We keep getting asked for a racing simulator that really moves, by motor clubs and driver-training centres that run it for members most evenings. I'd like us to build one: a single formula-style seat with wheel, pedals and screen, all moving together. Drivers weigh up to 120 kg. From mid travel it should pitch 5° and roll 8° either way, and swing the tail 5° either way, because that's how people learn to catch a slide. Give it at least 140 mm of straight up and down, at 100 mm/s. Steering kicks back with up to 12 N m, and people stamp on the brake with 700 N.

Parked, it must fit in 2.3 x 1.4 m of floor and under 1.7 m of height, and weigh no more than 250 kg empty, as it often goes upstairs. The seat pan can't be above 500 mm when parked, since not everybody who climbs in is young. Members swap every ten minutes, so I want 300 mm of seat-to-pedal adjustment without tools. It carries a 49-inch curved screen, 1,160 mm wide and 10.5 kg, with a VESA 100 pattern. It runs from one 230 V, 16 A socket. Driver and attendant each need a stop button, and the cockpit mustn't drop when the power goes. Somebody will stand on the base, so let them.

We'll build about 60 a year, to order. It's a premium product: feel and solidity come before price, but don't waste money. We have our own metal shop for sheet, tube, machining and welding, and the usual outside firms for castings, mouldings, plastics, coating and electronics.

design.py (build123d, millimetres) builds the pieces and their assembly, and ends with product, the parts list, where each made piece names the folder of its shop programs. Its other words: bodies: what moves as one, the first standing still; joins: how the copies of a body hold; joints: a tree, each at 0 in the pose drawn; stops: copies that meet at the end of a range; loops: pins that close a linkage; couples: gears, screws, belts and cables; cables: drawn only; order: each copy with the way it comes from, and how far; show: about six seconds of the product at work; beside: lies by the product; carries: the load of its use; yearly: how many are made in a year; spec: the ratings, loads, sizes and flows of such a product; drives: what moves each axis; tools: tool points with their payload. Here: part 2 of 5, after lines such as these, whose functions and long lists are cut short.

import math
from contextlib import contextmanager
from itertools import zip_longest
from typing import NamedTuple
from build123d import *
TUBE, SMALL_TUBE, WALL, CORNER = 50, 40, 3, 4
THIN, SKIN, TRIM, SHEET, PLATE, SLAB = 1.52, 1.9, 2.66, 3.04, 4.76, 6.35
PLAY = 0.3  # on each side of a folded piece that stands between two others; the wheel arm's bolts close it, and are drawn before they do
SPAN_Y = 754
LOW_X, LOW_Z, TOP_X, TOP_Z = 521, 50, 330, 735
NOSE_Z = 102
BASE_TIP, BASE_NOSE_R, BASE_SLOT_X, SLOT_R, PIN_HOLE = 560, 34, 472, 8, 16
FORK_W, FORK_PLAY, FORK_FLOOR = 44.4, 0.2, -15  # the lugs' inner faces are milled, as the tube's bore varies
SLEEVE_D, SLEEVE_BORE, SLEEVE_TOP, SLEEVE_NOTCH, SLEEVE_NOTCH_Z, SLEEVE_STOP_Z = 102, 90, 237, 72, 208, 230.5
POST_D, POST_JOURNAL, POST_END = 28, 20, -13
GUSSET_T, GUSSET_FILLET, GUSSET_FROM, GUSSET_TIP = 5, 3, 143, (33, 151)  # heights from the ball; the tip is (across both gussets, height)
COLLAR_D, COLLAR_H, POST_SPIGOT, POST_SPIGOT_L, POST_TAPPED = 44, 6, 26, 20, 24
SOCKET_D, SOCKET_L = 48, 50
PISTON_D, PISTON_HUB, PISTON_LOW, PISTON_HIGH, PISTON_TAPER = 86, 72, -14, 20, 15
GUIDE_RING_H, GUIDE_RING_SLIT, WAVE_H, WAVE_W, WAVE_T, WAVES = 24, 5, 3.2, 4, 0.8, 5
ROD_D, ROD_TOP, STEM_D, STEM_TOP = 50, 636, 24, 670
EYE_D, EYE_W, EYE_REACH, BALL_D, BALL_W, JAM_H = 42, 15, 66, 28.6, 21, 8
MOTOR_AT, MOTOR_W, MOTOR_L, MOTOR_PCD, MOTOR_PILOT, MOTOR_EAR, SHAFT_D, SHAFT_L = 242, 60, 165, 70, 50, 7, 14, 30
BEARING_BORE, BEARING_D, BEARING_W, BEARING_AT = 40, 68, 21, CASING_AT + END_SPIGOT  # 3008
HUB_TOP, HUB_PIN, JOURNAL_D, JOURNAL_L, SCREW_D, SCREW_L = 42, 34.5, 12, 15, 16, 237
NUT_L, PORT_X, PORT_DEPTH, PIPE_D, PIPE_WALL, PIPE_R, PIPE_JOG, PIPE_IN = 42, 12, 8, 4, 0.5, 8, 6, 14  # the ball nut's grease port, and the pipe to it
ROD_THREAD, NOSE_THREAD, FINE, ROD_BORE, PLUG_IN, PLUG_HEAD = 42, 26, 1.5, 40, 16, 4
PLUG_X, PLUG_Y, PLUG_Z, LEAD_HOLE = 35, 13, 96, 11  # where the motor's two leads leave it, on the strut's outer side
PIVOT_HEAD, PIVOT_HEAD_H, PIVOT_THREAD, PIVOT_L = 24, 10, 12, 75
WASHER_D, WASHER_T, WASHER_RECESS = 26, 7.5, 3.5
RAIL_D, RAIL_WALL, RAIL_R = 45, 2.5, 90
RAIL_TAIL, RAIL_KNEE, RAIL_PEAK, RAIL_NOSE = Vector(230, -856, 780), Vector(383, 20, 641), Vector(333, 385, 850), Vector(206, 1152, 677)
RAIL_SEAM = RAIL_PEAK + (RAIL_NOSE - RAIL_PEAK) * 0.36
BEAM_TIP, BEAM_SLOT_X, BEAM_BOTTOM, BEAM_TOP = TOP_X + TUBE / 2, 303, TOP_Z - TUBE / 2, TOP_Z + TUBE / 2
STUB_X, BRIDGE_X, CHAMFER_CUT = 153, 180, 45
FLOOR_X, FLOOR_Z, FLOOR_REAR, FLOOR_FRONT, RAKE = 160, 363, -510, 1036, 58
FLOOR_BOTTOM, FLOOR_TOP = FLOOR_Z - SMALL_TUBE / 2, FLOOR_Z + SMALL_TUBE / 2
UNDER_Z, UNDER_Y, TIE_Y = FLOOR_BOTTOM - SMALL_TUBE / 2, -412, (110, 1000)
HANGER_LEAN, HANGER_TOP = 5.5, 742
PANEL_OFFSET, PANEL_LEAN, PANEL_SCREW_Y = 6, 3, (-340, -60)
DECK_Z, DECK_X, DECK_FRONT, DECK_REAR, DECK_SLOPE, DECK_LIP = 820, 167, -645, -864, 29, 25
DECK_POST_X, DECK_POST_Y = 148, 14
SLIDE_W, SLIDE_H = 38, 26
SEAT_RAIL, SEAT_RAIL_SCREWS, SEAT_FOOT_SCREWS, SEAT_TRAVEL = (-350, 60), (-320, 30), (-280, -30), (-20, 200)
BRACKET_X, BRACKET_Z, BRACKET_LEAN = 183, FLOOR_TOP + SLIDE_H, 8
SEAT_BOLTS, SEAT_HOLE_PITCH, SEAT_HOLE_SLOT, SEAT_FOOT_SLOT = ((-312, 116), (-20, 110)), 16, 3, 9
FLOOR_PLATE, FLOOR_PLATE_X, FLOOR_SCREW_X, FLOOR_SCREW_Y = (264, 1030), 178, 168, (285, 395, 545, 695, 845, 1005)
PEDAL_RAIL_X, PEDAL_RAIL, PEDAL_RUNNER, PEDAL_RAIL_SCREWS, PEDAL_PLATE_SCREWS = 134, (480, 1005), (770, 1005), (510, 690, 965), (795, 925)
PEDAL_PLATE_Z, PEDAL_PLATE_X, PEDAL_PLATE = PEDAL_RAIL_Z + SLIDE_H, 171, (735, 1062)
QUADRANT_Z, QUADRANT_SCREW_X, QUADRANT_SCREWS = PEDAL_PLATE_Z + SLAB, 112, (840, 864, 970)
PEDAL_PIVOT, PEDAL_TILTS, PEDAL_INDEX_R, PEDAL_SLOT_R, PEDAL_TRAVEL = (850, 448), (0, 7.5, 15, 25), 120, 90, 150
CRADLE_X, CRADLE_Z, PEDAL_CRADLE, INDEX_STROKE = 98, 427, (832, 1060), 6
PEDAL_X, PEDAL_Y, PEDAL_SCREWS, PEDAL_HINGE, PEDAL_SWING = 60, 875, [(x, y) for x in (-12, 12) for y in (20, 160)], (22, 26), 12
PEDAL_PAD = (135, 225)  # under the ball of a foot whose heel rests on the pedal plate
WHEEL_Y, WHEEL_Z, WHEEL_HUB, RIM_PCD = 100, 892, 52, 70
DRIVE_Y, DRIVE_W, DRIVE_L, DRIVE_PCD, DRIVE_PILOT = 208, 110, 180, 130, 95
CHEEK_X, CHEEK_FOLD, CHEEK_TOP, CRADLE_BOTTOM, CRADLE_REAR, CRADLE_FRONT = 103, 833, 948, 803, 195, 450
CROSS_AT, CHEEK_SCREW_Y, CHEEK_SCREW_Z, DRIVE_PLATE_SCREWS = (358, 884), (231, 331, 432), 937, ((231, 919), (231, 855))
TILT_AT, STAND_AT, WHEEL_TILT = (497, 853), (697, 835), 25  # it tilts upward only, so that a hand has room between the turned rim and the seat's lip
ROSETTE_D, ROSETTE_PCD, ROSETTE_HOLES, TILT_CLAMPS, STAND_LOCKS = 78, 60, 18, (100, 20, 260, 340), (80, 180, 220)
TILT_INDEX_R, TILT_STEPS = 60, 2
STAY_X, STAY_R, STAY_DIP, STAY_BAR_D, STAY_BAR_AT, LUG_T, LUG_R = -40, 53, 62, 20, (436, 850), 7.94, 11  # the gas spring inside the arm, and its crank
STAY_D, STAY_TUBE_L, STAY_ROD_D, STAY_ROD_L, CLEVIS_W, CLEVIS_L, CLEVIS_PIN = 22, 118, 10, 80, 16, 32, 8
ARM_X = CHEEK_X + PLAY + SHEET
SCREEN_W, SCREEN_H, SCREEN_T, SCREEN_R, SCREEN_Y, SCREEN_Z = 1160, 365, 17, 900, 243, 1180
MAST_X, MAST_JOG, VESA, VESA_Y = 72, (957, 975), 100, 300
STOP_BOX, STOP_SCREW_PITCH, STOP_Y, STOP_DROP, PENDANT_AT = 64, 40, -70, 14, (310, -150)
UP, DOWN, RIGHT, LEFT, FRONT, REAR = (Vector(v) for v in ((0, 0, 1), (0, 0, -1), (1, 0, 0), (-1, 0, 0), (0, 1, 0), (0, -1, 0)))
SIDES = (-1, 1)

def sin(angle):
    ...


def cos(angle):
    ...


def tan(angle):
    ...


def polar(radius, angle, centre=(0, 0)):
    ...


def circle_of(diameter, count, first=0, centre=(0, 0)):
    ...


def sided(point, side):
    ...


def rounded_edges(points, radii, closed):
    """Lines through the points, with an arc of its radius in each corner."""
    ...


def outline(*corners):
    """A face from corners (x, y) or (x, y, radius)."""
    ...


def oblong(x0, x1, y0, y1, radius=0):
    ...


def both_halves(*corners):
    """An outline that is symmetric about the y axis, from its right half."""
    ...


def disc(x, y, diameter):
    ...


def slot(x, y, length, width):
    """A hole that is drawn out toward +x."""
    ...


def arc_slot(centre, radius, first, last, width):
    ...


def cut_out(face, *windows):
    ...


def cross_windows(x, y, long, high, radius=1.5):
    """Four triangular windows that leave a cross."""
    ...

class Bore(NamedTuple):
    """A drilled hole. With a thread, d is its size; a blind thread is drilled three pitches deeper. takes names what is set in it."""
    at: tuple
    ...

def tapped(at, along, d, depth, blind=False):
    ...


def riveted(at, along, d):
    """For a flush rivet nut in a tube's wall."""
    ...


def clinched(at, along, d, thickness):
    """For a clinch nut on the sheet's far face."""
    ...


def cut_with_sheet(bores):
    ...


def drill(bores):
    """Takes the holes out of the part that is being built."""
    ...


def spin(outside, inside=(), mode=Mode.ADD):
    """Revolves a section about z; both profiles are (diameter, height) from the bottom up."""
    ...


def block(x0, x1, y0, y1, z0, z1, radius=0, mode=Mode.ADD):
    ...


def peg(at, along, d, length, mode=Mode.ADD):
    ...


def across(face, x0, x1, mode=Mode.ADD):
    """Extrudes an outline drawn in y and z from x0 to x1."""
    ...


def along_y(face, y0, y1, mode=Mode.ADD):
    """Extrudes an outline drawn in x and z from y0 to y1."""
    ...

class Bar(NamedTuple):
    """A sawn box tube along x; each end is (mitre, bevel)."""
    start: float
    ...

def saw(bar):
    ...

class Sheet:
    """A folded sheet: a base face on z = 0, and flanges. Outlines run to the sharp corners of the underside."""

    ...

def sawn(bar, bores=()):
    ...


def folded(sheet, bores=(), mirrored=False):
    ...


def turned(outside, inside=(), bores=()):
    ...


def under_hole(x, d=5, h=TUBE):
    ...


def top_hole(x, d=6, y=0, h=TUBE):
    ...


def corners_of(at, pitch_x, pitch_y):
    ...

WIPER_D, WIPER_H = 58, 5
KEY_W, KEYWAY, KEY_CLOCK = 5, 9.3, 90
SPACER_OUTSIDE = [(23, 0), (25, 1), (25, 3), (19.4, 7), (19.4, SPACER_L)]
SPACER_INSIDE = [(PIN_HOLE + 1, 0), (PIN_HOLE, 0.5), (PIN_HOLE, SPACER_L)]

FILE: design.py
def make_rod_end_spacer():
    return turned(SPACER_OUTSIDE, SPACER_INSIDE)


PIVOT_D, PIVOT_SHANK, PIVOT_RELIEF = PIN_HOLE - 0.05, TUBE + 1.5, (9.4, 4)
PIVOT_OUTSIDE = [(PIVOT_THREAD - 2.6, -PIVOT_L), (PIVOT_THREAD, 1.3 - PIVOT_L), (PIVOT_THREAD, -PIVOT_SHANK - PIVOT_RELIEF[1]), (PIVOT_RELIEF[0], -PIVOT_SHANK - PIVOT_RELIEF[1]),
                 (PIVOT_RELIEF[0], -PIVOT_SHANK), (PIVOT_D - 1, -PIVOT_SHANK), (PIVOT_D, 0.5 - PIVOT_SHANK), (PIVOT_D, 0)]
PIVOT_CROWN = [(PIVOT_HEAD + 7, PIVOT_HEAD_H - 2), (PIVOT_HEAD, PIVOT_HEAD_H)]


def make_pivot_bolt():
    """Its plain shank fits both reamed lugs and the ball. 70 N m on its nut clamp ball and spacers with 30 kN, and friction then bears 9 kN."""
    with BuildPart() as part:
        hexagon(PIVOT_HEAD, 0, PIVOT_HEAD_H)
        spin([(PIVOT_HEAD + 7, 0), *PIVOT_CROWN], mode=Mode.INTERSECT)
        spin(PIVOT_OUTSIDE)
    return part.part


WASHER_OUTSIDE = [(WASHER_D - 1, 0), (WASHER_D, 0.5), (WASHER_D, WASHER_T - 1), (WASHER_D - 2, WASHER_T)]
WASHER_INSIDE = [(PIN_HOLE + 1.1, 0), (PIN_HOLE + 0.5, 0.3), (PIN_HOLE + 0.5, WASHER_RECESS), (PIVOT_THREAD + 0.5, WASHER_RECESS), (PIVOT_THREAD + 0.5, WASHER_T)]


def make_pivot_washer():
    """Its recess passes over the bolt's shoulder. On tube from 49.5 to 50.5 it stays 1.3 clear of that, and keeps the nut 1.3 clear of the thread's relief."""
    return turned(WASHER_OUTSIDE, WASHER_INSIDE)


def make_rod_end():
    """The shank points up z; the bolt lies along y."""
    with BuildPart() as part:
        peg((0, -EYE_W / 2, 0), FRONT, EYE_D, EYE_W)
        along_y(both_halves((7, 27), (15, 14)), -EYE_W / 2, EYE_W / 2)
        spin([(16, 22), (16, EYE_REACH - 1), (14, EYE_REACH)])
        Sphere(BALL_D / 2 + 0.03, mode=Mode.SUBTRACT)
    return part.part


def pierced_ball(d, width, bore):
    with BuildPart() as part:
        Sphere(d / 2)
        Box(d + 1, d + 1, width, mode=Mode.INTERSECT)
        Cylinder(bore / 2, d, mode=Mode.SUBTRACT)
    return part.part


def make_rod_end_ball():
    return pierced_ball(BALL_D, BALL_W, PIN_HOLE)


def make_strut_motor():
    """Its flange lies on z = 0; brake and encoder are at the far end."""
    half = MOTOR_W / 2
    with BuildPart() as part:
        block(-half, half, -half, half, -MOTOR_L, 0)
        peg((0, 0, -MOTOR_L), UP, 80, MOTOR_L, Mode.INTERSECT)
        for x, y in circle_of(MOTOR_PCD, 4, 45):
            block(x - math.copysign(6, x), x * 2, y - math.copysign(6, y), y * 2, -MOTOR_L - 1, -MOTOR_EAR, 5, Mode.SUBTRACT)
        peg((0, 0, 0), UP, MOTOR_PILOT - 0.02, 3)
        for s in SIDES:
            block(half - 1, PLUG_X + 6, s * PLUG_Y - 6, s * PLUG_Y + 6, PLUG_Z - MOTOR_AT, PLUG_Z - MOTOR_AT + 22, 2)
        spin([(36.6, -120.3), (36.6, -19.7), (SHAFT_D + 0.05, -19.7), (SHAFT_D + 0.05, 3)], mode=Mode.SUBTRACT)
        drill([Bore((*p, 0), DOWN, 5.5, MOTOR_EAR) for p in circle_of(MOTOR_PCD, 4, 45)])
    return part.part


def make_strut_rotor():
    with BuildPart() as part:
        spin([(36, -120), (36, -20), (SHAFT_D - 0.01, -20), (SHAFT_D - 0.01, SHAFT_L - 0.5), (SHAFT_D - 1, SHAFT_L)])
        block(0.01 - KEY_W / 2, KEY_W / 2 - 0.01, 0, 9, 9, SHAFT_L - 1)
    return part.part


def make_ball_screw():
    with BuildPart() as part:
        spin([(JOURNAL_D - 1, -JOURNAL_L), (JOURNAL_D - 0.01, 0.5 - JOURNAL_L), (JOURNAL_D - 0.01, 0), (SCREW_D, 0), (SCREW_D, SCREW_L - 1), (SCREW_D - 2, SCREW_L)])
        peg((-SCREW_D, 0, HUB_PIN - HUB_TOP), RIGHT, 4, 2 * SCREW_D, Mode.SUBTRACT)
    return part.part


def make_ball_nut():
    with BuildPart() as part:
        spin([(NOSE_THREAD, -16), (NOSE_THREAD, 0), (32.5, 0), (32.5, NUT_L)], [(SCREW_D + 0.1, -16), (SCREW_D + 0.1, NUT_L)])
        across(oblong(-3.5, 3.5, 6, 36, 3.4), 14, 18.5)
        peg((-PORT_X, 0, NUT_L), DOWN, PIPE_D + 0.05, PORT_DEPTH, Mode.SUBTRACT)  # grease port, and its way to the balls
        peg((-PORT_X, 0, NUT_L), DOWN, 2.5, PORT_DEPTH + 6, Mode.SUBTRACT)
        peg((-PORT_X, 0, NUT_L - PORT_DEPTH - 4), RIGHT, 2, PORT_X, Mode.SUBTRACT)
    return part.part


def ring(bore, d, height):
    return turned([(d, 0), (d, height)], [(bore, 0), (bore, height)])


def make_bearing_inner_ring():
    with BuildPart() as part:
        spin([(49, 0), (49, BEARING_W)], [(BEARING_BORE, 0), (BEARING_BORE, BEARING_W)])
    return part.part


def make_bearing_outer_ring():
    return turned([(BEARING_D, 0), (BEARING_D, BEARING_W)], [(59, 0), (59, 0.6), (49.05, 0.6), (49.05, BEARING_W - 0.6), (59, BEARING_W - 0.6), (59, BEARING_W)])


def circlip(bore, d, height):
    with BuildPart() as part:
        extrude(cut_out(disc(0, 0, d), disc(0, 0, bore), oblong(0, d, -2, 2)), height)
    return part.part


def make_wiper():
    """Drawn free: its steel case is tight in the cap, and its lip on the rod. Case and lip are drawn as one"""
    return turned([(WIPER_D + 0.2, 0), (WIPER_D + 0.2, WIPER_H - 1), (ROD_D + 2, WIPER_H + 1)], [(ROD_D + 0.6, 0), (ROD_D - 0.7, WIPER_H + 1)])


# ---------------------------------------------------------------- post

POST_SEAT, SOCKET_Z = POST_JOURNAL + 0.03, UNDER_Z - SOCKET_L / 2  # the seat is for the bore of a GE20 bearing
COLLAR_TOP = SOCKET_Z - NOSE_Z
COLLAR_AT, POST_TOP = COLLAR_TOP - COLLAR_H, COLLAR_TOP + POST_SPIGOT_L
POST_OUTSIDE = [(19, POST_END), (POST_SEAT, POST_END + 0.5), (POST_SEAT, -9.3), (19, -9.3), (19, -8), (POST_SEAT, -8), (POST_SEAT, 8), (22.6, 8), (POST_D, 14), (POST_D, GUSSET_FROM), GUSSET_TIP,
                (COLLAR_D, COLLAR_AT), (COLLAR_D, COLLAR_TOP), (POST_SPIGOT - 0.1, COLLAR_TOP), (POST_SPIGOT - 0.1, POST_TOP - 1), (POST_SPIGOT - 2, POST_TOP)]
POST_CORE = [(POST_D + 0.1, GUSSET_FROM), (30, 168), (33, 180), (COLLAR_D + 1.1, COLLAR_AT + 1)]  # between the gussets it swells to the collar
SOCKET_OUTSIDE = [(SOCKET_D - 1, 0), (SOCKET_D, 0.5), (SOCKET_D, SOCKET_L - 0.5), (SOCKET_D - 1, SOCKET_L)]
SOCKET_INSIDE = [(POST_SPIGOT + 2, 0), (POST_SPIGOT, 1), (POST_SPIGOT, POST_SPIGOT_L + 1), (17, POST_SPIGOT_L + 1), (17, SOCKET_L)]


def post_section(d):
    with BuildSketch() as section:
        Circle(d / 2)
        Rectangle(COLLAR_D + 12, GUSSET_T)
        fillet([v for v in section.vertices() if abs(Vector(v).length - d / 2) < 0.01], GUSSET_FILLET)
    return section.sketch.face()


def make_post():
    """It alone holds the cockpit fore and aft, so it has no weld: its gussets are milled from the solid, and one screw at 190 N m draws its collar to the socket with 75 kN.
    The struts' peak force, 2250 N at the ball, is 149 MPa in the bar and about 213 at the gussets' tips, well under the 380 that it bears for good. The collar then bears 440 N m, and would lift at 580."""
    low, high = POST_CORE[0][1], POST_CORE[-1][1]
    with BuildPart() as flanks:
        peg((0, 0, low), UP, COLLAR_D + 10, high - low)
        loft([Plane.XY.offset(z) * post_section(d) for d, z in POST_CORE], ruled=True, mode=Mode.SUBTRACT)
    with BuildPart() as part:
        spin(POST_OUTSIDE)
        add(flanks.part, mode=Mode.SUBTRACT)
        drill([tapped((0, 0, POST_TOP), DOWN, 16, POST_TAPPED, True)])
    return part.part


def make_post_socket():
    """It stands between the two post tubes, whose welds see 15 MPa either way at the struts' rated force."""
    return turned(SOCKET_OUTSIDE, SOCKET_INSIDE)


def on_taper(z):
    return PISTON_D - 2 * (z - PISTON_LOW - 0.5) * tan(PISTON_TAPER), z


RING_LOW, RING_HIGH, GUIDE_RING_D = -GUIDE_RING_H / 2, GUIDE_RING_H / 2, SLEEVE_BORE - 0.05
TAPER_TOP, RETAINER_AT, RETAINER_GROOVE = PISTON_LOW + 0.5 + (PISTON_D - PISTON_HUB) / 2 / tan(PISTON_TAPER), RING_HIGH + WAVE_H, PISTON_HUB - 2
PISTON_OUTSIDE = [(PISTON_D - 1, PISTON_LOW), (PISTON_D, PISTON_LOW + 0.5), (PISTON_HUB, TAPER_TOP), (PISTON_HUB, RETAINER_AT - 0.1), (RETAINER_GROOVE, RETAINER_AT - 0.1),
                  (RETAINER_GROOVE, RETAINER_AT + 1.2), (PISTON_HUB, RETAINER_AT + 1.2), (PISTON_HUB, PISTON_HIGH - 1), (PISTON_HUB - 2, PISTON_HIGH)]
PISTON_INSIDE = [(37, PISTON_LOW), (35, PISTON_LOW + 1), (35, -7.85), (37, -7.85), (37, -6), (35, -6), (35, 6), (32, 6), (32, 9), (45, PISTON_HIGH)]
GUIDE_RING_OUTSIDE = [(GUIDE_RING_D - 1.6, RING_LOW), (GUIDE_RING_D, RING_LOW + 0.8), (GUIDE_RING_D, RING_HIGH - 0.8), (GUIDE_RING_D - 1.6, RING_HIGH)]
GUIDE_RING_INSIDE = [on_taper(RING_LOW), on_taper(RING_HIGH)]


def make_piston():
    return turned(PISTON_OUTSIDE, PISTON_INSIDE)


def make_guide_ring():
    """It is slit, and the wave spring drives it down the piston's taper until it fills the sleeve, so that there is no play, new or worn. The taper doesn't lock, so it gives when warm.
    300 N of spring hold it against 1800 N from the side, and drag with about 100 N. It is drawn before the spring spreads it"""
    with BuildPart() as part:
        spin(GUIDE_RING_OUTSIDE, GUIDE_RING_INSIDE)
        along_y(oblong(0, SLEEVE_BORE, RING_LOW - 1, RING_HIGH + 1), -GUIDE_RING_SLIT / 2, GUIDE_RING_SLIT / 2, Mode.SUBTRACT)
    return part.part


def make_wave_spring():
    """Free, it is 4.5 high. Its crests are drawn 0.15 into what they press on."""
    inner, rise = PISTON_HUB / 2 + 0.2, (WAVE_H + 0.3 - WAVE_T) / 2
    heights = [(a, WAVE_H / 2 + rise * cos(WAVES * a)) for a in range(6, 360, 12)]
    with BuildPart() as part:
        loft([Rot(0, 0, a) * (Plane.XZ * oblong(inner, inner + WAVE_W, z - WAVE_T / 2, z + WAVE_T / 2)) for a, z in heights])
    return part.part


def make_post_bearing():
    with BuildPart() as part:
        Cylinder(35.02 / 2, 12)
        Sphere(14.53, mode=Mode.SUBTRACT)
    return part.part


def make_post_ball():
    return pierced_ball(29, 16, POST_JOURNAL)


# ---------------------------------------------------------------- cockpit frame


def rail_points(side):
    return [sided(p, side) for p in (RAIL_TAIL, RAIL_KNEE, RAIL_PEAK, RAIL_SEAM)]


HOOP_POINTS = [sided(RAIL_SEAM, -1), sided(RAIL_NOSE, -1), RAIL_NOSE, RAIL_SEAM]


def bent_tube(points, d=RAIL_D, wall=RAIL_WALL, radius=RAIL_R):
    """Its origin is its first end."""
    path = rounded_edges([p - points[0] for p in points], (0, radius, radius, 0), False)
    section = cut_out(disc(0, 0, d), disc(0, 0, d - 2 * wall))
    with BuildPart() as part:
        sweep(Plane(path[0] @ 0, z_dir=path[0] % 0) * section, Wire(path))
    return part.part


def make_left_rail():
    return bent_tube(rail_points(-1))


def make_right_rail():
    return bent_tube(rail_points(1))


def make_front_hoop():
    return bent_tube(HOOP_POINTS)


def rail_cap_sheet():
    return Sheet(SHEET, disc(0, 0, RAIL_D))


def make_rail_cap():
    return folded(rail_cap_sheet())


def saddle_axis(side, end):
    """Where a rail crosses the rear beam (end -1) or a front stub (end 1), from the beam's middle, and its direction."""
    a, b = (RAIL_PEAK, RAIL_NOSE) if end > 0 else (RAIL_TAIL, RAIL_KNEE)
    at = a + (b - a) * ((end * SPAN_Y - a.Y) / (b.Y - a.Y)) - Vector(0, end * SPAN_Y, TOP_Z)
    return sided(at, side), sided(b - a, side).normalized()


SADDLE_D = RAIL_D + 0.1


def upper_fork(side, end):
    far, half = side * (BEAM_TIP + 10), TUBE / 2
    along_y(cut_out(oblong(side * TOP_X, far, -half - 5, half + 5), disc(side * TOP_X, 0, TUBE)), -TUBE, TUBE, Mode.SUBTRACT)
    block(side * BEAM_SLOT_X, far, -FORK_W / 2, FORK_W / 2, -TUBE, TUBE, SLOT_R, Mode.SUBTRACT)
    peg((side * TOP_X, -TUBE, 0), FRONT, PIN_HOLE, 2 * TUBE, Mode.SUBTRACT)
    at, way = saddle_axis(side, end)
    peg(at - way * TUBE, way, SADDLE_D, 2 * TUBE, Mode.SUBTRACT)


REAR_BEAM = Bar(-BEAM_TIP, BEAM_TIP)
DECK_POSTS = corners_of((0, 0), 2 * DECK_POST_X, 2 * DECK_POST_Y)
REAR_BEAM_HOLES = [top_hole(x, 5, y) for x, y in DECK_POSTS]


def make_rear_beam():
    with BuildPart() as part:
        saw(REAR_BEAM)
        for side in SIDES:
            upper_fork(side, -1)
        drill(REAR_BEAM_HOLES)
    return part.part


def stub_bar(side):
    cut = (0, -side * CHAMFER_CUT)
    return Bar(STUB_X, BEAM_TIP, first=cut) if side > 0 else Bar(-BEAM_TIP, -STUB_X, last=cut)


def front_stub(side):
    with BuildPart() as part:
        saw(stub_bar(side))
        upper_fork(side, 1)
    return part.part


def make_left_stub():
    return front_stub(-1)


def make_right_stub():
    return front_stub(1)


def small_bar(start, end, first=0, last=0):
    return Bar(start, end, SMALL_TUBE, SMALL_TUBE, (0, first), (0, last))


BRIDGE = Bar(-BRIDGE_X, BRIDGE_X, TUBE, SMALL_TUBE, (0, CHAMFER_CUT), (0, -CHAMFER_CUT))
FLOOR_TUBE = small_bar(FLOOR_REAR, FLOOR_FRONT, first=RAKE / 2)
FLOOR_TUBE_HOLES = [*[top_hole(y, 6, 0, SMALL_TUBE) for y in SEAT_RAIL_SCREWS], *[under_hole(y, 5, SMALL_TUBE) for y in PANEL_SCREW_Y]]
FLOOR_TIE = small_bar(SMALL_TUBE / 2 - FLOOR_X, FLOOR_X - SMALL_TUBE / 2)
UNDER_TUBE = small_bar(-FLOOR_X - 4, FLOOR_X + 4, -CHAMFER_CUT, CHAMFER_CUT)
HANGER_FOOT = FLOOR_X + SMALL_TUBE / 2  # the inner face of a front hanger, at the floor frame's underside
POST_TUBE = small_bar(15, HANGER_FOOT - 20 * tan(HANGER_LEAN), last=HANGER_LEAN)  # one on each side of the post's socket
HANGER_START = Vector(HANGER_FOOT + 20 * cos(HANGER_LEAN) - 20 * sin(HANGER_LEAN), SPAN_Y, FLOOR_BOTTOM - 20 * cos(HANGER_LEAN) - 20 * sin(HANGER_LEAN))
FRONT_HANGER = small_bar(0, (BEAM_BOTTOM - HANGER_START.Z) / cos(HANGER_LEAN), CHAMFER_CUT, HANGER_LEAN)
REAR_HANGER = small_bar(0, (HANGER_TOP - FLOOR_Z) / sin(RAKE), RAKE / 2, RAKE - 90)
REAR_HANGER_AT = Plane((0, FLOOR_REAR, FLOOR_Z), x_dir=(0, -cos(RAKE), sin(RAKE)), z_dir=(0, sin(RAKE), cos(RAKE)))


COCKPIT_EARTH = (470, FLOOR_Z - 8)  # y and z on the right floor tube's outer face


def floor_tube_holes(side):
    lug = riveted((COCKPIT_EARTH[0], -SMALL_TUBE / 2, COCKPIT_EARTH[1] - FLOOR_Z), FRONT, 4)
    return FLOOR_TUBE_HOLES + [top_hole(y, 5, side * (FLOOR_X - FLOOR_SCREW_X), SMALL_TUBE) for y in FLOOR_SCREW_Y] + [lug] * (side > 0)


def make_bridge():
    return sawn(BRIDGE)


def make_left_floor_tube():
    return sawn(FLOOR_TUBE, floor_tube_holes(-1))


def make_right_floor_tube():
    return sawn(FLOOR_TUBE, floor_tube_holes(1))


def make_floor_tie():
    return sawn(FLOOR_TIE)


def make_under_tube():
    return sawn(UNDER_TUBE)


def make_post_tube():
    with BuildPart() as part:
        saw(POST_TUBE)
        Cylinder(SOCKET_D / 2, 2 * SMALL_TUBE, mode=Mode.SUBTRACT)
    return part.part


def make_front_hanger():
    return sawn(FRONT_HANGER)


def by_beam(rear, up):
    """A place behind and above the rear beam's lower front edge, in the hanger's x and z."""
    p = REAR_HANGER_AT.to_local_coords(Vector(0, TUBE / 2 - SPAN_Y - rear, BEAM_BOTTOM + up))
    return p.X, p.Z


NOTCH_RELIEF, NOTCH_RELIEF_AT = 13, by_beam(4, 4)

def make_rear_hanger():
    with BuildPart() as part:
        saw(REAR_HANGER)
        along_y(outline(by_beam(TUBE, 0), by_beam(0, 0), by_beam(0, TUBE), by_beam(TUBE, TUBE)), -TUBE, TUBE, Mode.SUBTRACT)
        along_y(disc(*NOTCH_RELIEF_AT, NOTCH_RELIEF), -TUBE, TUBE, Mode.SUBTRACT)  # the weld fills it
    return part.part


def cap_sheet(w, h):
    return Sheet(THIN, oblong(1 - w / 2, w / 2 - 1, 2.5 - h / 2 / cos(CHAMFER_CUT), h / 2 / cos(CHAMFER_CUT) - 2.5, CORNER))


def make_small_tube_cap():
    return folded(cap_sheet(SMALL_TUBE, SMALL_TUBE))


def make_stub_cap():
    return folded(cap_sheet(TUBE, TUBE))


def make_bridge_cap():
    return folded(cap_sheet(TUBE, SMALL_TUBE))


def make_tube_plug():
    """Its ribs are drawn as the tube bends them."""
    inside, core = SMALL_TUBE / 2 - WALL, SMALL_TUBE / 2 - WALL - 1.5
    with BuildPart() as part:
        block(-SMALL_TUBE / 2, SMALL_TUBE / 2, -SMALL_TUBE / 2, SMALL_TUBE / 2, 0, 3, CORNER)
        block(-core, core, -core, core, -14, 0)
        for z in (-4, -8, -12):
            block(-inside, inside, -inside, inside, z, z + 1.2, CORNER - WALL)
        block(2 - core, core - 2, 2 - core, core - 2, -14, 0, mode=Mode.SUBTRACT)
    return part.part


# ---------------------------------------------------------------- panels and deck

# The left panel's upper facet hangs from the rail's front slope; z points inward
RAIL_FORWARD = sided(RAIL_NOSE - RAIL_PEAK, -1).normalized()
PANEL_INWARD = RAIL_FORWARD.cross(sided(RAIL_PEAK - RAIL_KNEE, -1)).normalized().rotate(Axis((0, 0, 0), RAIL_FORWARD), -PANEL_LEAN)
PANEL_AT = Plane(sided(RAIL_PEAK, -1) + PANEL_INWARD * (PANEL_OFFSET - TRIM), x_dir=RAIL_FORWARD, z_dir=PANEL_INWARD)
PANEL_NOSE, PANEL_SHOULDER, PANEL_CREASE = (658, 746), (356, 797), ((98, 599), (374, 516))  # y and z
PANEL_TAIL, PANEL_HEEL, PANEL_FOOT_Y, PANEL_FOOT_W = Vector(-187, -388, FLOOR_BOTTOM - TRIM), 0.93, -8, 48
TAB_SPAN, TAB_DROP, TAB_SCREWS = (40, 268), math.sqrt((RAIL_D / 2) ** 2 - PANEL_OFFSET**2), [(54, -67), (254, -53)]


def on_panel(y, z):
    o, n = PANEL_AT.origin, PANEL_INWARD
    return Vector(o.X - ((y - o.Y) * n.Y + (z - o.Z) * n.Z) / n.X, y, z)


def seen_on(plane, point):
    p = plane.to_local_coords(point)
    return p.X, p.Y


def panel_sheet():
    rear, front = (on_panel(*p) for p in PANEL_CREASE)
    a, b = seen_on(PANEL_AT, front), seen_on(PANEL_AT, rear)
    upper = outline(a, (*seen_on(PANEL_AT, on_panel(*PANEL_NOSE)), 2), (*seen_on(PANEL_AT, on_panel(*PANEL_SHOULDER)), 4), b)
    sheet = Sheet(TRIM, cut_out(upper, *[disc(*p, 5.5) for p in TAB_SCREWS]))
    lower = Plane(front, x_dir=rear - front, z_dir=(rear - front).cross(PANEL_TAIL - front))
    level = lower.z_dir.cross(UP)
    foot = PANEL_TAIL + level * ((PANEL_FOOT_Y - PANEL_TAIL.Y) / level.Y)
    tip = rear + (PANEL_TAIL + UP * 20 - rear) * PANEL_HEEL
    c, d = seen_on(lower, foot), seen_on(lower, PANEL_TAIL)
    facet = sheet.flange(a, b, PANEL_INWARD.get_angle(lower.z_dir), outline((0, 0), (math.dist(a, b), 0), (*seen_on(lower, tip), 3), d, c), past=20)
    under = Plane(foot, x_dir=PANEL_TAIL - foot, z_dir=UP)
    holes = [disc(*seen_on(under, Vector(-FLOOR_X, y, PANEL_TAIL.Z)), 6.5) for y in PANEL_SCREW_Y]
    sheet.flange(c, d, lower.z_dir.get_angle(UP), cut_out(outline((0, 0), (math.dist(c, d), 0), (math.dist(c, d), PANEL_FOOT_W - 8, 5), (0, PANEL_FOOT_W, 5)), *holes), on=facet, past=20)
    return sheet


def make_left_panel():
    return folded(panel_sheet())


def make_right_panel():
    return folded(panel_sheet(), mirrored=True)


def tab_sheet():
    """Its origin is the rail's corner."""
    face = outline(*[(x, -TAB_DROP) for x in TAB_SPAN], *[(x, y - 10, 6) for x, (_, y) in zip(TAB_SPAN, TAB_SCREWS)][::-1])
    return Sheet(SHEET, cut_out(face, *cut_with_sheet(tab_holes(-1))))


def tab_holes(side):
    """The right tab is the left one, with its nuts on the other face."""
    return [clinched((*p, SHEET * (side > 0)), DOWN * side, 5, SHEET) for p in TAB_SCREWS]


def make_panel_tab():
    return folded(tab_sheet())


# The stop button stands on a shelf inside the right rail, by the driver's hand: y runs along the rail, x toward it
RAIL_ALONG = (RAIL_KNEE - RAIL_TAIL).normalized()
RAIL_ACROSS = RAIL_ALONG.cross(UP).normalized()
SHELF_REACH = RAIL_D / 2 + 3 + STOP_BOX / 2
SHELF_AT = Plane(RAIL_KNEE + RAIL_ALONG * ((STOP_Y - RAIL_KNEE.Y) / RAIL_ALONG.Y) - RAIL_ACROSS * SHELF_REACH, x_dir=RAIL_ACROSS, z_dir=RAIL_ACROSS.cross(RAIL_ALONG)).offset(-STOP_DROP)


def shelf_sheet():
    half, edge = STOP_BOX / 2 + 2, SHELF_REACH - math.sqrt((RAIL_D / 2) ** 2 - STOP_DROP**2)
    return Sheet(SHEET, cut_out(outline((-half, -half, 8), (edge, -half), (edge, half), (-half, half, 8)), *[disc(s * STOP_SCREW_PITCH / 2, 0, 4.5) for s in SIDES]))


def make_stop_shelf():
    return folded(shelf_sheet())


def deck_sheet():
    """Its origin lies amid the four posts."""
    front, rear, lip = DECK_FRONT + SPAN_Y, DECK_REAR + SPAN_Y, oblong(4, 2 * DECK_X - 4, 0, DECK_LIP)
    sheet = Sheet(TRIM, cut_out(oblong(-DECK_X, DECK_X, rear, front), *cross_windows(0, 0, 132, 88, 3), *[disc(*p, 5.5) for p in DECK_POSTS]))
    wing = lambda drop, inset=0: (DECK_X + (drop - 2) / tan(DECK_SLOPE) - inset, drop)  # the rear lip runs out under the sloping sides
    winged = both_halves((DECK_X - 4, 0), (DECK_X - 4, 6), wing(6), wing(DECK_LIP - 4), (wing(DECK_LIP - 4)[0], DECK_LIP))
    window = both_halves((*wing(11, 14), 2), (*wing(20, 14), 1.5))
    sheet.flange((DECK_X, rear), (-DECK_X, rear), -90, Pos(DECK_X, 0) * cut_out(winged, window))  # the slot keeps clear of the bend
    sheet.flange((-DECK_X, front), (DECK_X, front), -90, lip)
    length, wide, narrow = front - rear, 102, 42
    sheet.flange((DECK_X, front), (DECK_X, rear), -DECK_SLOPE, outline((0, 0), (length, 0), (length, narrow, 3), (0, wide, 3)))
    sheet.flange((-DECK_X, rear), (-DECK_X, front), -DECK_SLOPE, outline((0, 0), (length, 0), (length, wide, 3), (0, narrow, 3)))
    return sheet


def make_rear_deck():
    return folded(deck_sheet())


def make_deck_post():
    with BuildPart() as part:
        extrude(outline(*circle_of(11.5, 6)), DECK_Z - BEAM_TOP)
        peg((0, 0, 0), DOWN, 5, 10)
        peg((0, 0, DECK_Z - BEAM_TOP), DOWN, 5, 12, Mode.SUBTRACT)
    return part.part


# ---------------------------------------------------------------- seat

# Sections from the knees to the head: the spine's y and z, the rim's y and z, the half width at the rim
SEAT_ROWS = [(100, 608, 86, 630, 182), (76, 550, 30, 642, 200), (24, 476, -62, 640, 204), (-110, 433, -168, 600, 206), (-225, 418, -236, 560, 204),
             (-312, 428, -276, 574, 202), (-378, 486, -308, 626, 202), (-434, 574, -368, 684, 208), (-499, 668, -454, 740, 228), (-568, 766, -470, 804, 238),
             (-617, 848, -510, 858, 242), (-639, 914, -572, 914, 188), (-652, 974, -610, 970, 144), (-661, 1028, -634, 1025, 110), (-666, 1068, -650, 1066, 87), (-668, 1098, -656, 1097, 72)]
SEAT_SQUARE = (0.6, 1, 0.9, 0.3)  # how flat the sides of the first sections are
SEAT_WALL, SEAT_LIP, SEAT_RIB, SEAT_CROWN = 4, 26, 6, 10
SHOULDER_WINDOW = [(55, 889, 6), (155, 891, 8), (94, 1012, 9), (54, 975, 10)]
LAP_WINDOW = [(-142, 549, 5), (-268, 520, 10), (-194, 470, 6)]
BACK_RIB = [(45, 1090, 8), (62, 1013, 10), (34, 994, 10), (30, 860, 10), (166, 858, 20), (150, 620, 200), (110, 480, 20)]


def seat_net():
    """The shell's control net, with its edge rolled back all round."""
    rows = []
    for (y, z, rim_y, rim_z, w), flat in zip_longest(SEAT_ROWS, SEAT_SQUARE, fillvalue=0):
        spine, out = Vector(0, y, z), Vector(0, rim_y - y, rim_z - z)
        deep, out = out.length, out.normalized()
        half = [((0.36 + 0.1 * flat) * w, 0), ((0.76 + 0.14 * flat) * w - 8, (0.1 - 0.08 * flat) * deep), (w - 27 + 4 * flat, (0.52 - 0.1 * flat) * deep), (w - 18, deep + 2), (w + 10, deep + 6), (w + 15, deep - SEAT_LIP)]
        rows.append([(spine + RIGHT * x + out * h, out, h, deep) for x, h in [*[(-x, h) for x, h in half[::-1]], (0, 0), *half]])

    def rolled(row, way):
        ring = lambda narrow, reach, back: [Vector(p.X * narrow, p.Y, p.Z) + way * reach - out * back * (h - deep + SEAT_LIP + 3) for p, out, h, deep in row]
        return [ring(0.86, 19, 0), ring(0.8, 23, 1)]

    *net, head = [[p[0] for p in row] for row in rows]
    crowned = [[p - UP * SEAT_CROWN * (p.X / row[-1].X) ** 2 for p in row] for row in (head, *rolled(rows[-1], UP))]
    return [*rolled(rows[0], Vector(0, cos(10), sin(10)))[::-1], *net, *crowned]


def smoothed(points):
    for _ in range(2):
        cuts = [q for a, b in zip(points, points[1:]) for q in (a * 0.75 + b * 0.25, a * 0.25 + b * 0.75)]
        points = [points[0], *cuts[1:-1], points[-1]]
    return points


def seat_skin(first, last):
    """The solid between two distances from the shell's back, toward the sitter."""
    grid = list(zip(*[smoothed(list(column)) for column in zip(*[smoothed(row) for row in seat_net()])]))
    rows, columns = len(grid) - 1, len(grid[0]) - 1
    normal = lambda i, j: (grid[min(i + 1, rows)][j] - grid[max(i - 1, 0)][j]).cross(grid[i][min(j + 1, columns)] - grid[i][max(j - 1, 0)]).normalized()
    faces = [Face.make_surface_from_array_of_points([[p + normal(i, j) * d for j, p in enumerate(row)] for i, row in enumerate(grid)], tol=0.6, min_deg=3, max_deg=3) for d in (first, last)]
    return Solid(Shell([*faces, *[Face.make_surface_from_curves(a, b) for a, b in zip(*[f.edges() for f in faces])]])).fix()


def seat_bolts(side):
    """The bolts' places on the inner face of a bracket, and the way out."""
    return [(Vector(side * (BRACKET_X - SHEET * cos(BRACKET_LEAN) + up * sin(BRACKET_LEAN)), y, BRACKET_Z + up * cos(BRACKET_LEAN) + SHEET * sin(BRACKET_LEAN)), Vector(side * cos(BRACKET_LEAN), 0, -sin(BRACKET_LEAN))) for y, up in SEAT_BOLTS]


def make_seat():
    shell = seat_skin(0, SEAT_WALL)
    with BuildPart() as part:
        add(seat_skin(-SEAT_RIB, SEAT_WALL / 2))
        along_y(both_halves(*BACK_RIB), -720, -320, Mode.INTERSECT)
        add(shell)
        for side in SIDES:
            along_y(outline(*[(side * x, z, r) for x, z, r in SHOULDER_WINDOW]), -720, -560, Mode.SUBTRACT)
            for at, out in seat_bolts(side):
                reach = min((hit - at).length for hit, _ in shell.find_intersection_points(Axis(at, -out)))
                peg(at, -out, 26, max(reach + SEAT_WALL - 1, 13))
                peg(at, -out, 8, 11, Mode.SUBTRACT)
        across(outline(*LAP_WINDOW), -260, 260, Mode.SUBTRACT)
        block(-42, 42, -10, 30, 440, 600, 10, Mode.SUBTRACT)  # for the harness's crotch strap
    return part.part


def bracket_sheet():
    """The right bracket; its origin lies under the fold, at y = 0. Its slots let the seat go to any pair of holes."""
    rear, front, foot = SEAT_RAIL[0] - 3, 18, 44
    slots = [slot(FLOOR_X - BRACKET_X - SEAT_FOOT_SLOT, y, SEAT_FOOT_SLOT, 6.6) for y in SEAT_FOOT_SCREWS]
    sheet = Sheet(SHEET, cut_out(outline((0, rear), (0, front), (-foot, front, 5), (-foot, rear, 5)), *slots))
    side = [(front, 0), (front, 56, 60), (2, 140, 18), (-44, 140, 18), (-84, 60, 40), (-274, 62, 24), (-284, 142, 16), (-334, 142, 26), (rear, 60, 120), (rear, 0)]
    holes = [slot(front - y, up - k * SEAT_HOLE_PITCH, long, 8.5) for (y, up), long in zip(SEAT_BOLTS, (0, SEAT_HOLE_SLOT)) for k in range(5)]
    sheet.flange((0, front), (0, rear), 90 - BRACKET_LEAN, cut_out(outline(*[(front - c[0], *c[1:]) for c in side]), *holes))
    return sheet


def make_right_seat_bracket():
    return folded(bracket_sheet())


def make_left_seat_bracket():
    return folded(bracket_sheet(), mirrored=True)


def slide_rail(span, screws):
    with BuildPart() as part:
        along_y(both_halves((0, 0), (11, 0), (11, 19), (15.5, 19), (15.5, 21.5), (8.5, 21.5), (8.5, 2.5), (0, 2.5)), *span)
        drill([Bore((0, y, 2.5), DOWN, 6.6, 3) for y in screws])
    return part.part


RUNNER_NUT = 7.5


def slide_runner(span, screws, access, way):
    """The latch's lever comes out at its front (way 1) or its rear end"""
    half, end = SLIDE_W / 2, span[way > 0]
    lever = [(-5, 22.5), (52, 22.5, 5), (52, 46), (49, 46), (49, 25.5, 2), (-5, 25.5)]
    with BuildPart() as part:
        along_y(both_halves((0, SLIDE_H), (half, SLIDE_H, 2), (half, 3, 2), (13, 3), (13, 18.9), (15.6, 18.9), (15.6, 21.55), (0, 21.55)), *span)
        for s in SIDES:
            along_y(oblong(s * 14.5, s * 17, 5.5, 16.5), *span, Mode.SUBTRACT)
        across(outline(*[(end + way * c[0], *c[1:]) for c in lever]), -8, 8)
        for y in screws:
            peg((0, y, SLIDE_H), DOWN, 12, RUNNER_NUT)
        drill([*[tapped((0, y, SLIDE_H), DOWN, 6, RUNNER_NUT) for y in screws], *[Bore((0, y, SLIDE_H), DOWN, 12, 5) for y in access]])
    return part.part


def make_seat_rail():
    return slide_rail(SEAT_RAIL, SEAT_RAIL_SCREWS)


def make_seat_runner():
    return slide_runner(SEAT_RAIL, SEAT_FOOT_SCREWS, SEAT_RAIL_SCREWS, 1)


# ---------------------------------------------------------------- pedals


def make_pedal_rail():
    return slide_rail(PEDAL_RAIL, PEDAL_RAIL_SCREWS)


def make_pedal_runner():
    return slide_runner(PEDAL_RUNNER, PEDAL_PLATE_SCREWS, PEDAL_RAIL_SCREWS[2:], -1)


FLOOR_PLATE_HOLES = [clinched((s * PEDAL_RAIL_X, y, PLATE), DOWN, 6, PLATE) for s in SIDES for y in PEDAL_RAIL_SCREWS]


def floor_plate_sheet():
    holes = [*[disc(s * FLOOR_SCREW_X, y, 6) for s in SIDES for y in FLOOR_SCREW_Y], *cut_with_sheet(FLOOR_PLATE_HOLES)]
    return Sheet(PLATE, cut_out(oblong(-FLOOR_PLATE_X, FLOOR_PLATE_X, *FLOOR_PLATE, 6), *holes))


def make_floor_plate():
    return folded(floor_plate_sheet())


def pedal_plate_sheet():
    rear, front = PEDAL_PLATE
    return Sheet(SLAB, cut_out(both_halves((PEDAL_PLATE_X, rear, 36), (PEDAL_PLATE_X, front, 6)), *[disc(s * PEDAL_RAIL_X, y, 6.6) for s in SIDES for y in PEDAL_PLATE_SCREWS]))


PEDAL_PLATE_HOLES = [tapped((s * QUADRANT_SCREW_X, y, SLAB), DOWN, 6, SLAB) for s in SIDES for y in QUADRANT_SCREWS]


def make_pedal_plate():
    return folded(pedal_plate_sheet(), PEDAL_PLATE_HOLES)


QUADRANT_X = CRADLE_X + PLAY


def quadrant_sheet():
    """The right quadrant; its origin lies under the fold, at the pivot."""
    rear, front, foot, pivot = -18, PEDAL_INDEX_R + 14, 24, (18, PEDAL_PIVOT[1] - QUADRANT_Z)
    sheet = Sheet(SHEET, outline((0, rear), (foot, rear, 4), (foot, front, 4), (0, front)))
    side = outline((0, 0), (front - rear, 0), (front - rear, 94, 10), (92, 94, 10), (56, 46, 20), (0, 46, 14))
    windows = [disc(*pivot, 8.3), arc_slot(pivot, PEDAL_SLOT_R, 0, PEDAL_TILTS[-1], 6.3)]
    sheet.flange((0, rear), (0, front), 90, cut_out(side, *windows))
    return sheet


INDEX_AT = polar(PEDAL_INDEX_R, PEDAL_TILTS[-1])
QUADRANT_HOLES = [Bore((QUADRANT_SCREW_X - QUADRANT_X, y - PEDAL_PIVOT[0], SHEET), DOWN, 6.6, SHEET) for y in QUADRANT_SCREWS]
PLUNGER_HOLES = [Bore((SHEET, INDEX_AT[0], PEDAL_PIVOT[1] - QUADRANT_Z + INDEX_AT[1]), LEFT, 10.5, SHEET)]


def make_right_quadrant():
    return folded(quadrant_sheet(), QUADRANT_HOLES)


def make_left_quadrant():
    """The index pin is on the brake's side."""
    return folded(quadrant_sheet(), QUADRANT_HOLES + PLUNGER_HOLES, mirrored=True)


def pedal_cradle_sheet():
    """Its origin lies under the pivot."""
    rear, front = (y - PEDAL_PIVOT[0] for y in PEDAL_CRADLE)
    length = front - rear
    sheet = Sheet(PLATE, cut_out(oblong(-CRADLE_X, CRADLE_X, rear, front), *[disc(s * PEDAL_X + x, PEDAL_Y + y - PEDAL_PIVOT[0], 6.6) for s in SIDES for x, y in PEDAL_SCREWS]))
    sheet.flange((CRADLE_X, front), (CRADLE_X, rear), 90, outline((0, 0), (length, 0), (length, 36, 10), (0, 36, 10)))
    sheet.flange((-CRADLE_X, rear), (-CRADLE_X, front), 90, outline((0, 0), (length, 0), (length, 36, 10), (190, 36, 20), (148, 84, 10), (108, 84, 10), (78, 36, 20), (0, 36, 10)))
    return sheet


def on_cradle(side, radius, angle=0):
    return (side * CRADLE_X, *polar(radius, angle, (0, PEDAL_PIVOT[1] - CRADLE_Z))), (-side, 0, 0)


PEDAL_CRADLE_HOLES = [*[Bore(*on_cradle(s, 0), 8.2, PLATE) for s in SIDES], *[clinched(*on_cradle(s, PEDAL_SLOT_R), 6, PLATE) for s in SIDES],
                      *[Bore(*on_cradle(-1, PEDAL_INDEX_R, PEDAL_TILTS[-1] - a), 6.5, PLATE) for a in PEDAL_TILTS]]


def make_pedal_cradle():
    return folded(pedal_cradle_sheet(), PEDAL_CRADLE_HOLES)


WELD_NUT_H, PLUNGER_THREAD = 8, 11


def make_weld_nut():
    with BuildPart() as part:
        hexagon(17, 0, WELD_NUT_H)
        peg((0, 0, 0), UP, 10, WELD_NUT_H, Mode.SUBTRACT)
    return part.part


def make_index_plunger():
    return turned([(10, -PLUNGER_THREAD), (10, 0), (14, 0), (14, 5), (11, 5), (11, 12)], [(6.05, -PLUNGER_THREAD), (6.05, 12)])


def make_index_pin():
    return turned([(5, -16), (6, -15.5), (6, 12), (12, 12), (12, 18), (22, 21), (22, 26), (18, 28)])


def make_pedal_frame():
    """Base, side plates, spring or elastomer stack and sensor; the hinge is at the rear."""
    y, z = PEDAL_HINGE
    cheek = cut_out(outline((0, 0), (180, 0), (180, 34), (212, 58, 8), (212, 160, 8), (176, 160, 8), (110, 48, 20), (0, 42, 16)), outline((128, 20, 4), (166, 20, 4), (166, 84, 4), (154, 84, 4)))
    with BuildPart() as part:
        block(-28, 28, 0, 180, 0, 8)
        for s in SIDES:
            across(cheek, s * 26.5 - 1.5, s * 26.5 + 1.5)
        for at, d in (((y, z), 8), ((165, 116), 10), ((70, 32), 8), ((202, 150), 9), ((202, 100), 9), ((188, 58), 9)):
            peg((-31, *at), RIGHT, d, 62)
        peg((0, 165, 116), REAR, 32, 95)
        peg((0, 70, 116), FRONT, 26, 78, Mode.SUBTRACT)
        block(-12, 12, 168, 180, 7, 24, 2)
        drill([tapped((*p, 0), UP, 6, 8) for p in PEDAL_SCREWS])
    return part.part


def make_pedal_arm():
    y, z = PEDAL_HINGE
    side = cut_out(outline((y - 14, z - 14, 10), (y + 14, z - 14, 10), (y + 20, 120, 60), (y + 4, PEDAL_PAD[1] - 14, 6), (y - 14, PEDAL_PAD[1] - 14), (y - 10, 120, 60)), *[disc(y + 3, h, 12) for h in (70, 155, 190)])
    with BuildPart() as part:
        for s in SIDES:
            across(side, s * 23.4 - 1.5, s * 23.4 + 1.5)
        peg((-24, y, z), RIGHT, 18, 48)
        peg((-24, y + 5, 120), RIGHT, 12, 48)
        peg((0, y + 5, 120), FRONT, 7, 55)
        along_y(oblong(-34, 34, *PEDAL_PAD, 12), y - 16.5, y - 9)
        peg((-30, y, z), RIGHT, 8.06, 60, Mode.SUBTRACT)
    return part.part


# ---------------------------------------------------------------- wheel mount


def rosette_holes(centre):
    return [disc(*centre, 8.3), *[disc(*p, 6.3) for p in circle_of(ROSETTE_PCD, ROSETTE_HOLES, 0, centre)]]


def rosette_sheet():
    return Sheet(PLATE, cut_out(disc(0, 0, ROSETTE_D), *rosette_holes((0, 0))))


def make_rosette():
    return folded(rosette_sheet())


def stand_sheet():
    """Its origin is the rosette's centre; the notch sits on the bridge."""
    rear, top, r = SPAN_Y - TUBE / 2 - STAND_AT[0], BEAM_TOP + SMALL_TUBE - STAND_AT[1], ROSETTE_D / 2
    face = outline((-r, r, r), (22, r, 12), (rear + TUBE - 3, 2, 8), (rear + TUBE - 3, top), (rear, top), (rear, top - 34), (8, top - 34, 6), (-r, -24, r))
    return Sheet(PLATE, cut_out(face, *rosette_holes((0, 0))))


def make_arm_stand():
    return folded(stand_sheet())


ARM_L = math.dist(TILT_AT, STAND_AT)
ARM_DIP = math.degrees(math.atan2(TILT_AT[1] - STAND_AT[1], STAND_AT[0] - TILT_AT[0]))
ARM_HALF = ROSETTE_D / 2
ARM_DEEP = ARM_HALF + 7


def on_arm(y, angle):
    """A place on the ring of holes round y, along the arm and down from its web."""
    return y + ROSETTE_PCD / 2 * cos(angle + ARM_DIP), ARM_DEEP - ROSETTE_PCD / 2 * sin(angle + ARM_DIP)


def arm_sheet():
    """A channel, drawn lying on its web; y runs from the tilt axis to the stand."""
    start, end = 62, ARM_L + 12
    sheet = Sheet(SHEET, oblong(-ARM_X, ARM_X, start, end))
    bolts = [*[on_arm(0, a) for a in TILT_CLAMPS], *[on_arm(ARM_L, a) for a in STAND_LOCKS]]
    for s in SIDES:
        along = lambda y: end - y if s > 0 else y - start
        side = [(start, 0), (end, 0), (end, 8), (ARM_L + 36, 26, 10), (ARM_L + 28, ARM_DEEP + 28, 14), (-ARM_HALF, ARM_DEEP + ARM_HALF + 2, 36), (-ARM_HALF, 0, 36)]
        holes = [*[disc(along(y), ARM_DEEP, 8.3) for y in (0, ARM_L)], *[disc(along(y), v, 6.3) for y, v in bolts], *[disc(along(TILT_INDEX_R), ARM_DEEP, 10.5)] * (s < 0)]
        sheet.flange(*[(s * ARM_X, end), (s * ARM_X, start)][::s], 90, cut_out(outline(*[(along(c[0]), *c[1:]) for c in side]), *holes))
    return sheet


def make_wheel_arm():
    return folded(arm_sheet())


def wheel_cradle_sheet():
    """Its origin lies under the bottom, at y = 0."""
    rise = CHEEK_FOLD - CRADLE_BOTTOM
    half, facet, length = CHEEK_X - rise, rise / sin(45), CRADLE_FRONT - CRADLE_REAR
    sheet = Sheet(SHEET, oblong(-half, half, CRADLE_REAR, CRADLE_FRONT - 40))
    y, z = TILT_AT
    r = ROSETTE_D / 2
    under, over = [(CRADLE_REAR, CHEEK_FOLD), (y - r, CHEEK_FOLD), (y - r, z - r - 1, 18)], [(y - 4, z + 44, 10), (y - 20, CHEEK_TOP, 4), (CRADLE_REAR + 3, CHEEK_TOP, 4)]
    nose = [(y + 42, z - r - 1, 34), (y + 42, z + 32, 26)]
    # Inside the arm, the right cheek runs on as a sector with a hole for the index pin at each setting
    sector = [(y + 20, z - r - 1, 30), *[(*polar(TILT_INDEX_R + 12, a - ARM_DIP, TILT_AT), radius) for a, radius in ((-36, 8), (-12, 60), (12, 60), (36, 8))]]
    index = [disc(*polar(TILT_INDEX_R, WHEEL_TILT * k / TILT_STEPS - ARM_DIP, TILT_AT), 6.3) for k in range(TILT_STEPS + 1)]
    top, front, bottom, lower = TILT_CLAMPS
    slots = [arc_slot(TILT_AT, ROSETTE_PCD / 2, a, b + WHEEL_TILT, 6.3) for a, b in ((top, top), (bottom, bottom), (lower - 360, front))]
    holes = [disc(y, z, 8.3), *[disc(*p, 6.6) for p in (*DRIVE_PLATE_SCREWS, (CHEEK_SCREW_Y[0], CHEEK_SCREW_Z))]]
    for s in SIDES:
        cheek = Pos(-CRADLE_REAR, -CHEEK_FOLD) * cut_out(outline(*under, *(sector if s > 0 else nose), *over), *cross_windows(*CROSS_AT, 106, 38), *slots, *holes, *index * (s > 0))
        slope = outline((0, 0), (length - 40, 0), (length, facet), (0, facet))
        if s > 0:
            cheek, slope = (-f.mirror(Plane.YZ).moved(Pos(length, 0)) for f in (cheek, slope))
        lower = sheet.flange(*[(s * half, CRADLE_FRONT), (s * half, CRADLE_REAR)][::s], 45, slope)
        sheet.flange((0, facet), (length, facet), 45, cheek, on=lower, relief=y - r - CRADLE_FRONT)
    return sheet


WHEEL_CRADLE_HOLES = [clinched((s * CHEEK_X, y, CHEEK_SCREW_Z - CRADLE_BOTTOM), (-s, 0, 0), 6, SHEET) for s in SIDES for y in CHEEK_SCREW_Y[1:]]


def make_wheel_cradle():
    return folded(wheel_cradle_sheet(), WHEEL_CRADLE_HOLES)


def stay_pin(tilt=0):
    """Where the gas spring pushes on the wheel mount's crank, in y and z."""
    return polar(STAY_R, 180 + STAY_DIP + tilt, TILT_AT)


def stay_pose(tilt):
    """The gas spring's length between its pins, and its slope."""
    y, z = stay_pin(tilt)
    return math.dist(STAND_AT, (y, z)), math.degrees(math.atan2(STAND_AT[1] - z, STAND_AT[0] - y))


STAY_BAR_L, CRANK_L, LUG_HOLE = 2 * (CHEEK_X - SHEET), math.dist(STAY_BAR_AT, stay_pin()), CLEVIS_PIN + 0.2


def make_stay_bar():
    """It is welded between the cheeks, and carries the crank."""
    return turned([(STAY_BAR_D, 0), (STAY_BAR_D, STAY_BAR_L)])


def crank_sheet():
    """Its origin is the bar's axis."""
    hub = STAY_BAR_D / 2 + LUG_T + 1
    face = outline((-hub, -hub - 3, hub - 2), (CRANK_L + LUG_R, 1 - LUG_R, LUG_R - 2), (CRANK_L + LUG_R, LUG_R - 1, LUG_R - 2), (-hub, hub + 3, hub - 2))
    return Sheet(LUG_T, cut_out(face, disc(0, 0, STAY_BAR_D + 0.2), disc(CRANK_L, 0, LUG_HOLE)))


def make_stay_crank():
    return folded(crank_sheet())


def stay_lug_sheet():
    """Its origin is its pin, on the axis of the arm's stands, so that the gas spring follows the arm's setting. The notch sits on the bridge."""
    rear, top, r = SPAN_Y - TUBE / 2 - STAND_AT[0], BEAM_TOP + SMALL_TUBE - STAND_AT[1], LUG_R + 1
    face = outline((-r, r, r), (20, r, 20), (rear + TUBE - 8, top + 10, 6), (rear + TUBE - 8, top), (rear, top), (rear, top - 20), (rear - 10, top - 20, 4), (-r, -6, r))
    return Sheet(LUG_T, cut_out(face, disc(0, 0, LUG_HOLE)))


def make_stay_lug():
    return folded(stay_lug_sheet())


def clevis():
    """DIN 71752 G8 x 16. Its pin lies along x through the origin, and its neck points up."""
    half, gap = CLEVIS_W / 2, LUG_T / 2 + 0.2
    across(outline((-half, -10, 6), (half, -10, 6), (half, 22), (-half, 22)), -half, half)
    peg((0, 0, 22), UP, 14, CLEVIS_L - 22)
    block(-gap, gap, -CLEVIS_W, CLEVIS_W, -11, 16, mode=Mode.SUBTRACT)
    peg((-CLEVIS_W, 0, 0), RIGHT, CLEVIS_PIN + 0.05, 2 * CLEVIS_W, Mode.SUBTRACT)


def make_gas_spring_tube():
    end = CLEVIS_L + STAY_TUBE_L
    with BuildPart() as part:
        clevis()
        spin([(STAY_D - 4, CLEVIS_L), (STAY_D, CLEVIS_L + 2), (STAY_D, end - 2), (STAY_D - 4, end)])
        peg((0, 0, end), DOWN, STAY_ROD_D + 0.05, STAY_ROD_L, Mode.SUBTRACT)
    return part.part


def make_gas_spring_rod():
    with BuildPart() as part:
        clevis()
        peg((0, 0, CLEVIS_L), UP, STAY_ROD_D, STAY_ROD_L)
    return part.part


CLIP_GROOVE, CLIP_AT = (6, 0.75), CLEVIS_W + 0.3  # DIN 6799


def make_clevis_pin():
    d, (root, wide) = CLEVIS_PIN - 0.03, CLIP_GROOVE
    return turned([(d - 1, -20), (d, -19.5), (d, -CLIP_AT - wide), (root, -CLIP_AT - wide), (root, -CLIP_AT), (d, -CLIP_AT), (d, 0), (12, 0), (12, 2), (11, 2.5)])


def make_e_clip():
    with BuildPart() as part:
        extrude(cut_out(disc(0, 0, 12), disc(0, 0, CLIP_GROOVE[0]), oblong(0, 7, -2.63, 2.63)), 0.7)
    return part.part


DRIVE_PLATE_X, DRIVE_PLATE_Y = CHEEK_X - SHEET, DRIVE_Y - SHEET


def drive_plate_sheet():
    """Its origin is the wheel's axis; z points forward and y down."""
    sheet = Sheet(SHEET, cut_out(oblong(-DRIVE_PLATE_X, DRIVE_PLATE_X, -56, 56), disc(0, 0, DRIVE_PILOT + 0.3), *[disc(*p, 9) for p in circle_of(DRIVE_PCD, 4, 45)]))
    for s in SIDES:
        sheet.flange((s * DRIVE_PLATE_X, s * 56), (s * DRIVE_PLATE_X, -s * 56), 90, outline((0, 0), (112, 0), (112, 38, 6), (0, 38, 6)))
    return sheet


DRIVE_PLATE_HOLES = [clinched((s * DRIVE_PLATE_X, WHEEL_Z - z, y - DRIVE_PLATE_Y), (-s, 0, 0), 6, SHEET) for s in SIDES for y, z in (*DRIVE_PLATE_SCREWS, (CHEEK_SCREW_Y[0], CHEEK_SCREW_Z))]


def make_drive_plate():
    return folded(drive_plate_sheet(), DRIVE_PLATE_HOLES)


def mast_sheet():
    """The right screen bracket, lying on the cheek: x forward, y up, z outward; its origin is at y = 0, z = 0."""
    low, high = MAST_JOG
    rear, front, inward = 205, 468, CHEEK_X - MAST_X + SHEET
    jog, angle = math.hypot(inward, high - low), math.degrees(math.atan2(inward, high - low))
    sheet = Sheet(SHEET, cut_out(outline((rear - 6, CHEEK_SCREW_Z - 9, 4), (front + 6, CHEEK_SCREW_Z - 9, 4), (front, low), (rear, low)), *[disc(y, CHEEK_SCREW_Z, 6.6) for y in CHEEK_SCREW_Y]))
    step = sheet.flange((rear, low), (front, low), -angle, outline((0, 0), (front - rear, 0), (452 - rear, jog), (252 - rear, jog)))
    bottom, top, back = SCREEN_Z - VESA / 2 - 20 - high, SCREEN_Z + VESA / 2 + 20 - high, VESA_Y - 252
    upright = sheet.flange((252 - rear, jog), (452 - rear, jog), angle, outline((0, 0), (200, 0), (196, 40, 20), (back + 36, top, 10), (back + SHEET, top), (back + SHEET, bottom - 10), (back + SHEET + 6, bottom - 16), (back + SHEET + 6, 60, 30), (24, 20, 10)), on=step)
    foot = cut_out(outline((0, 0), (top - bottom, 0), (top - bottom, 32, 6), (0, 32, 6)), *[disc(20 + k * VESA, MAST_X - SHEET - VESA / 2, 4.5) for k in (0, 1)])  # VESA 100
    sheet.flange((back + SHEET, bottom), (back + SHEET, top), -90, foot, on=upright, past=10)
    return sheet


def make_right_screen_bracket():
    return folded(mast_sheet())


def make_left_screen_bracket():
    return folded(mast_sheet(), mirrored=True)
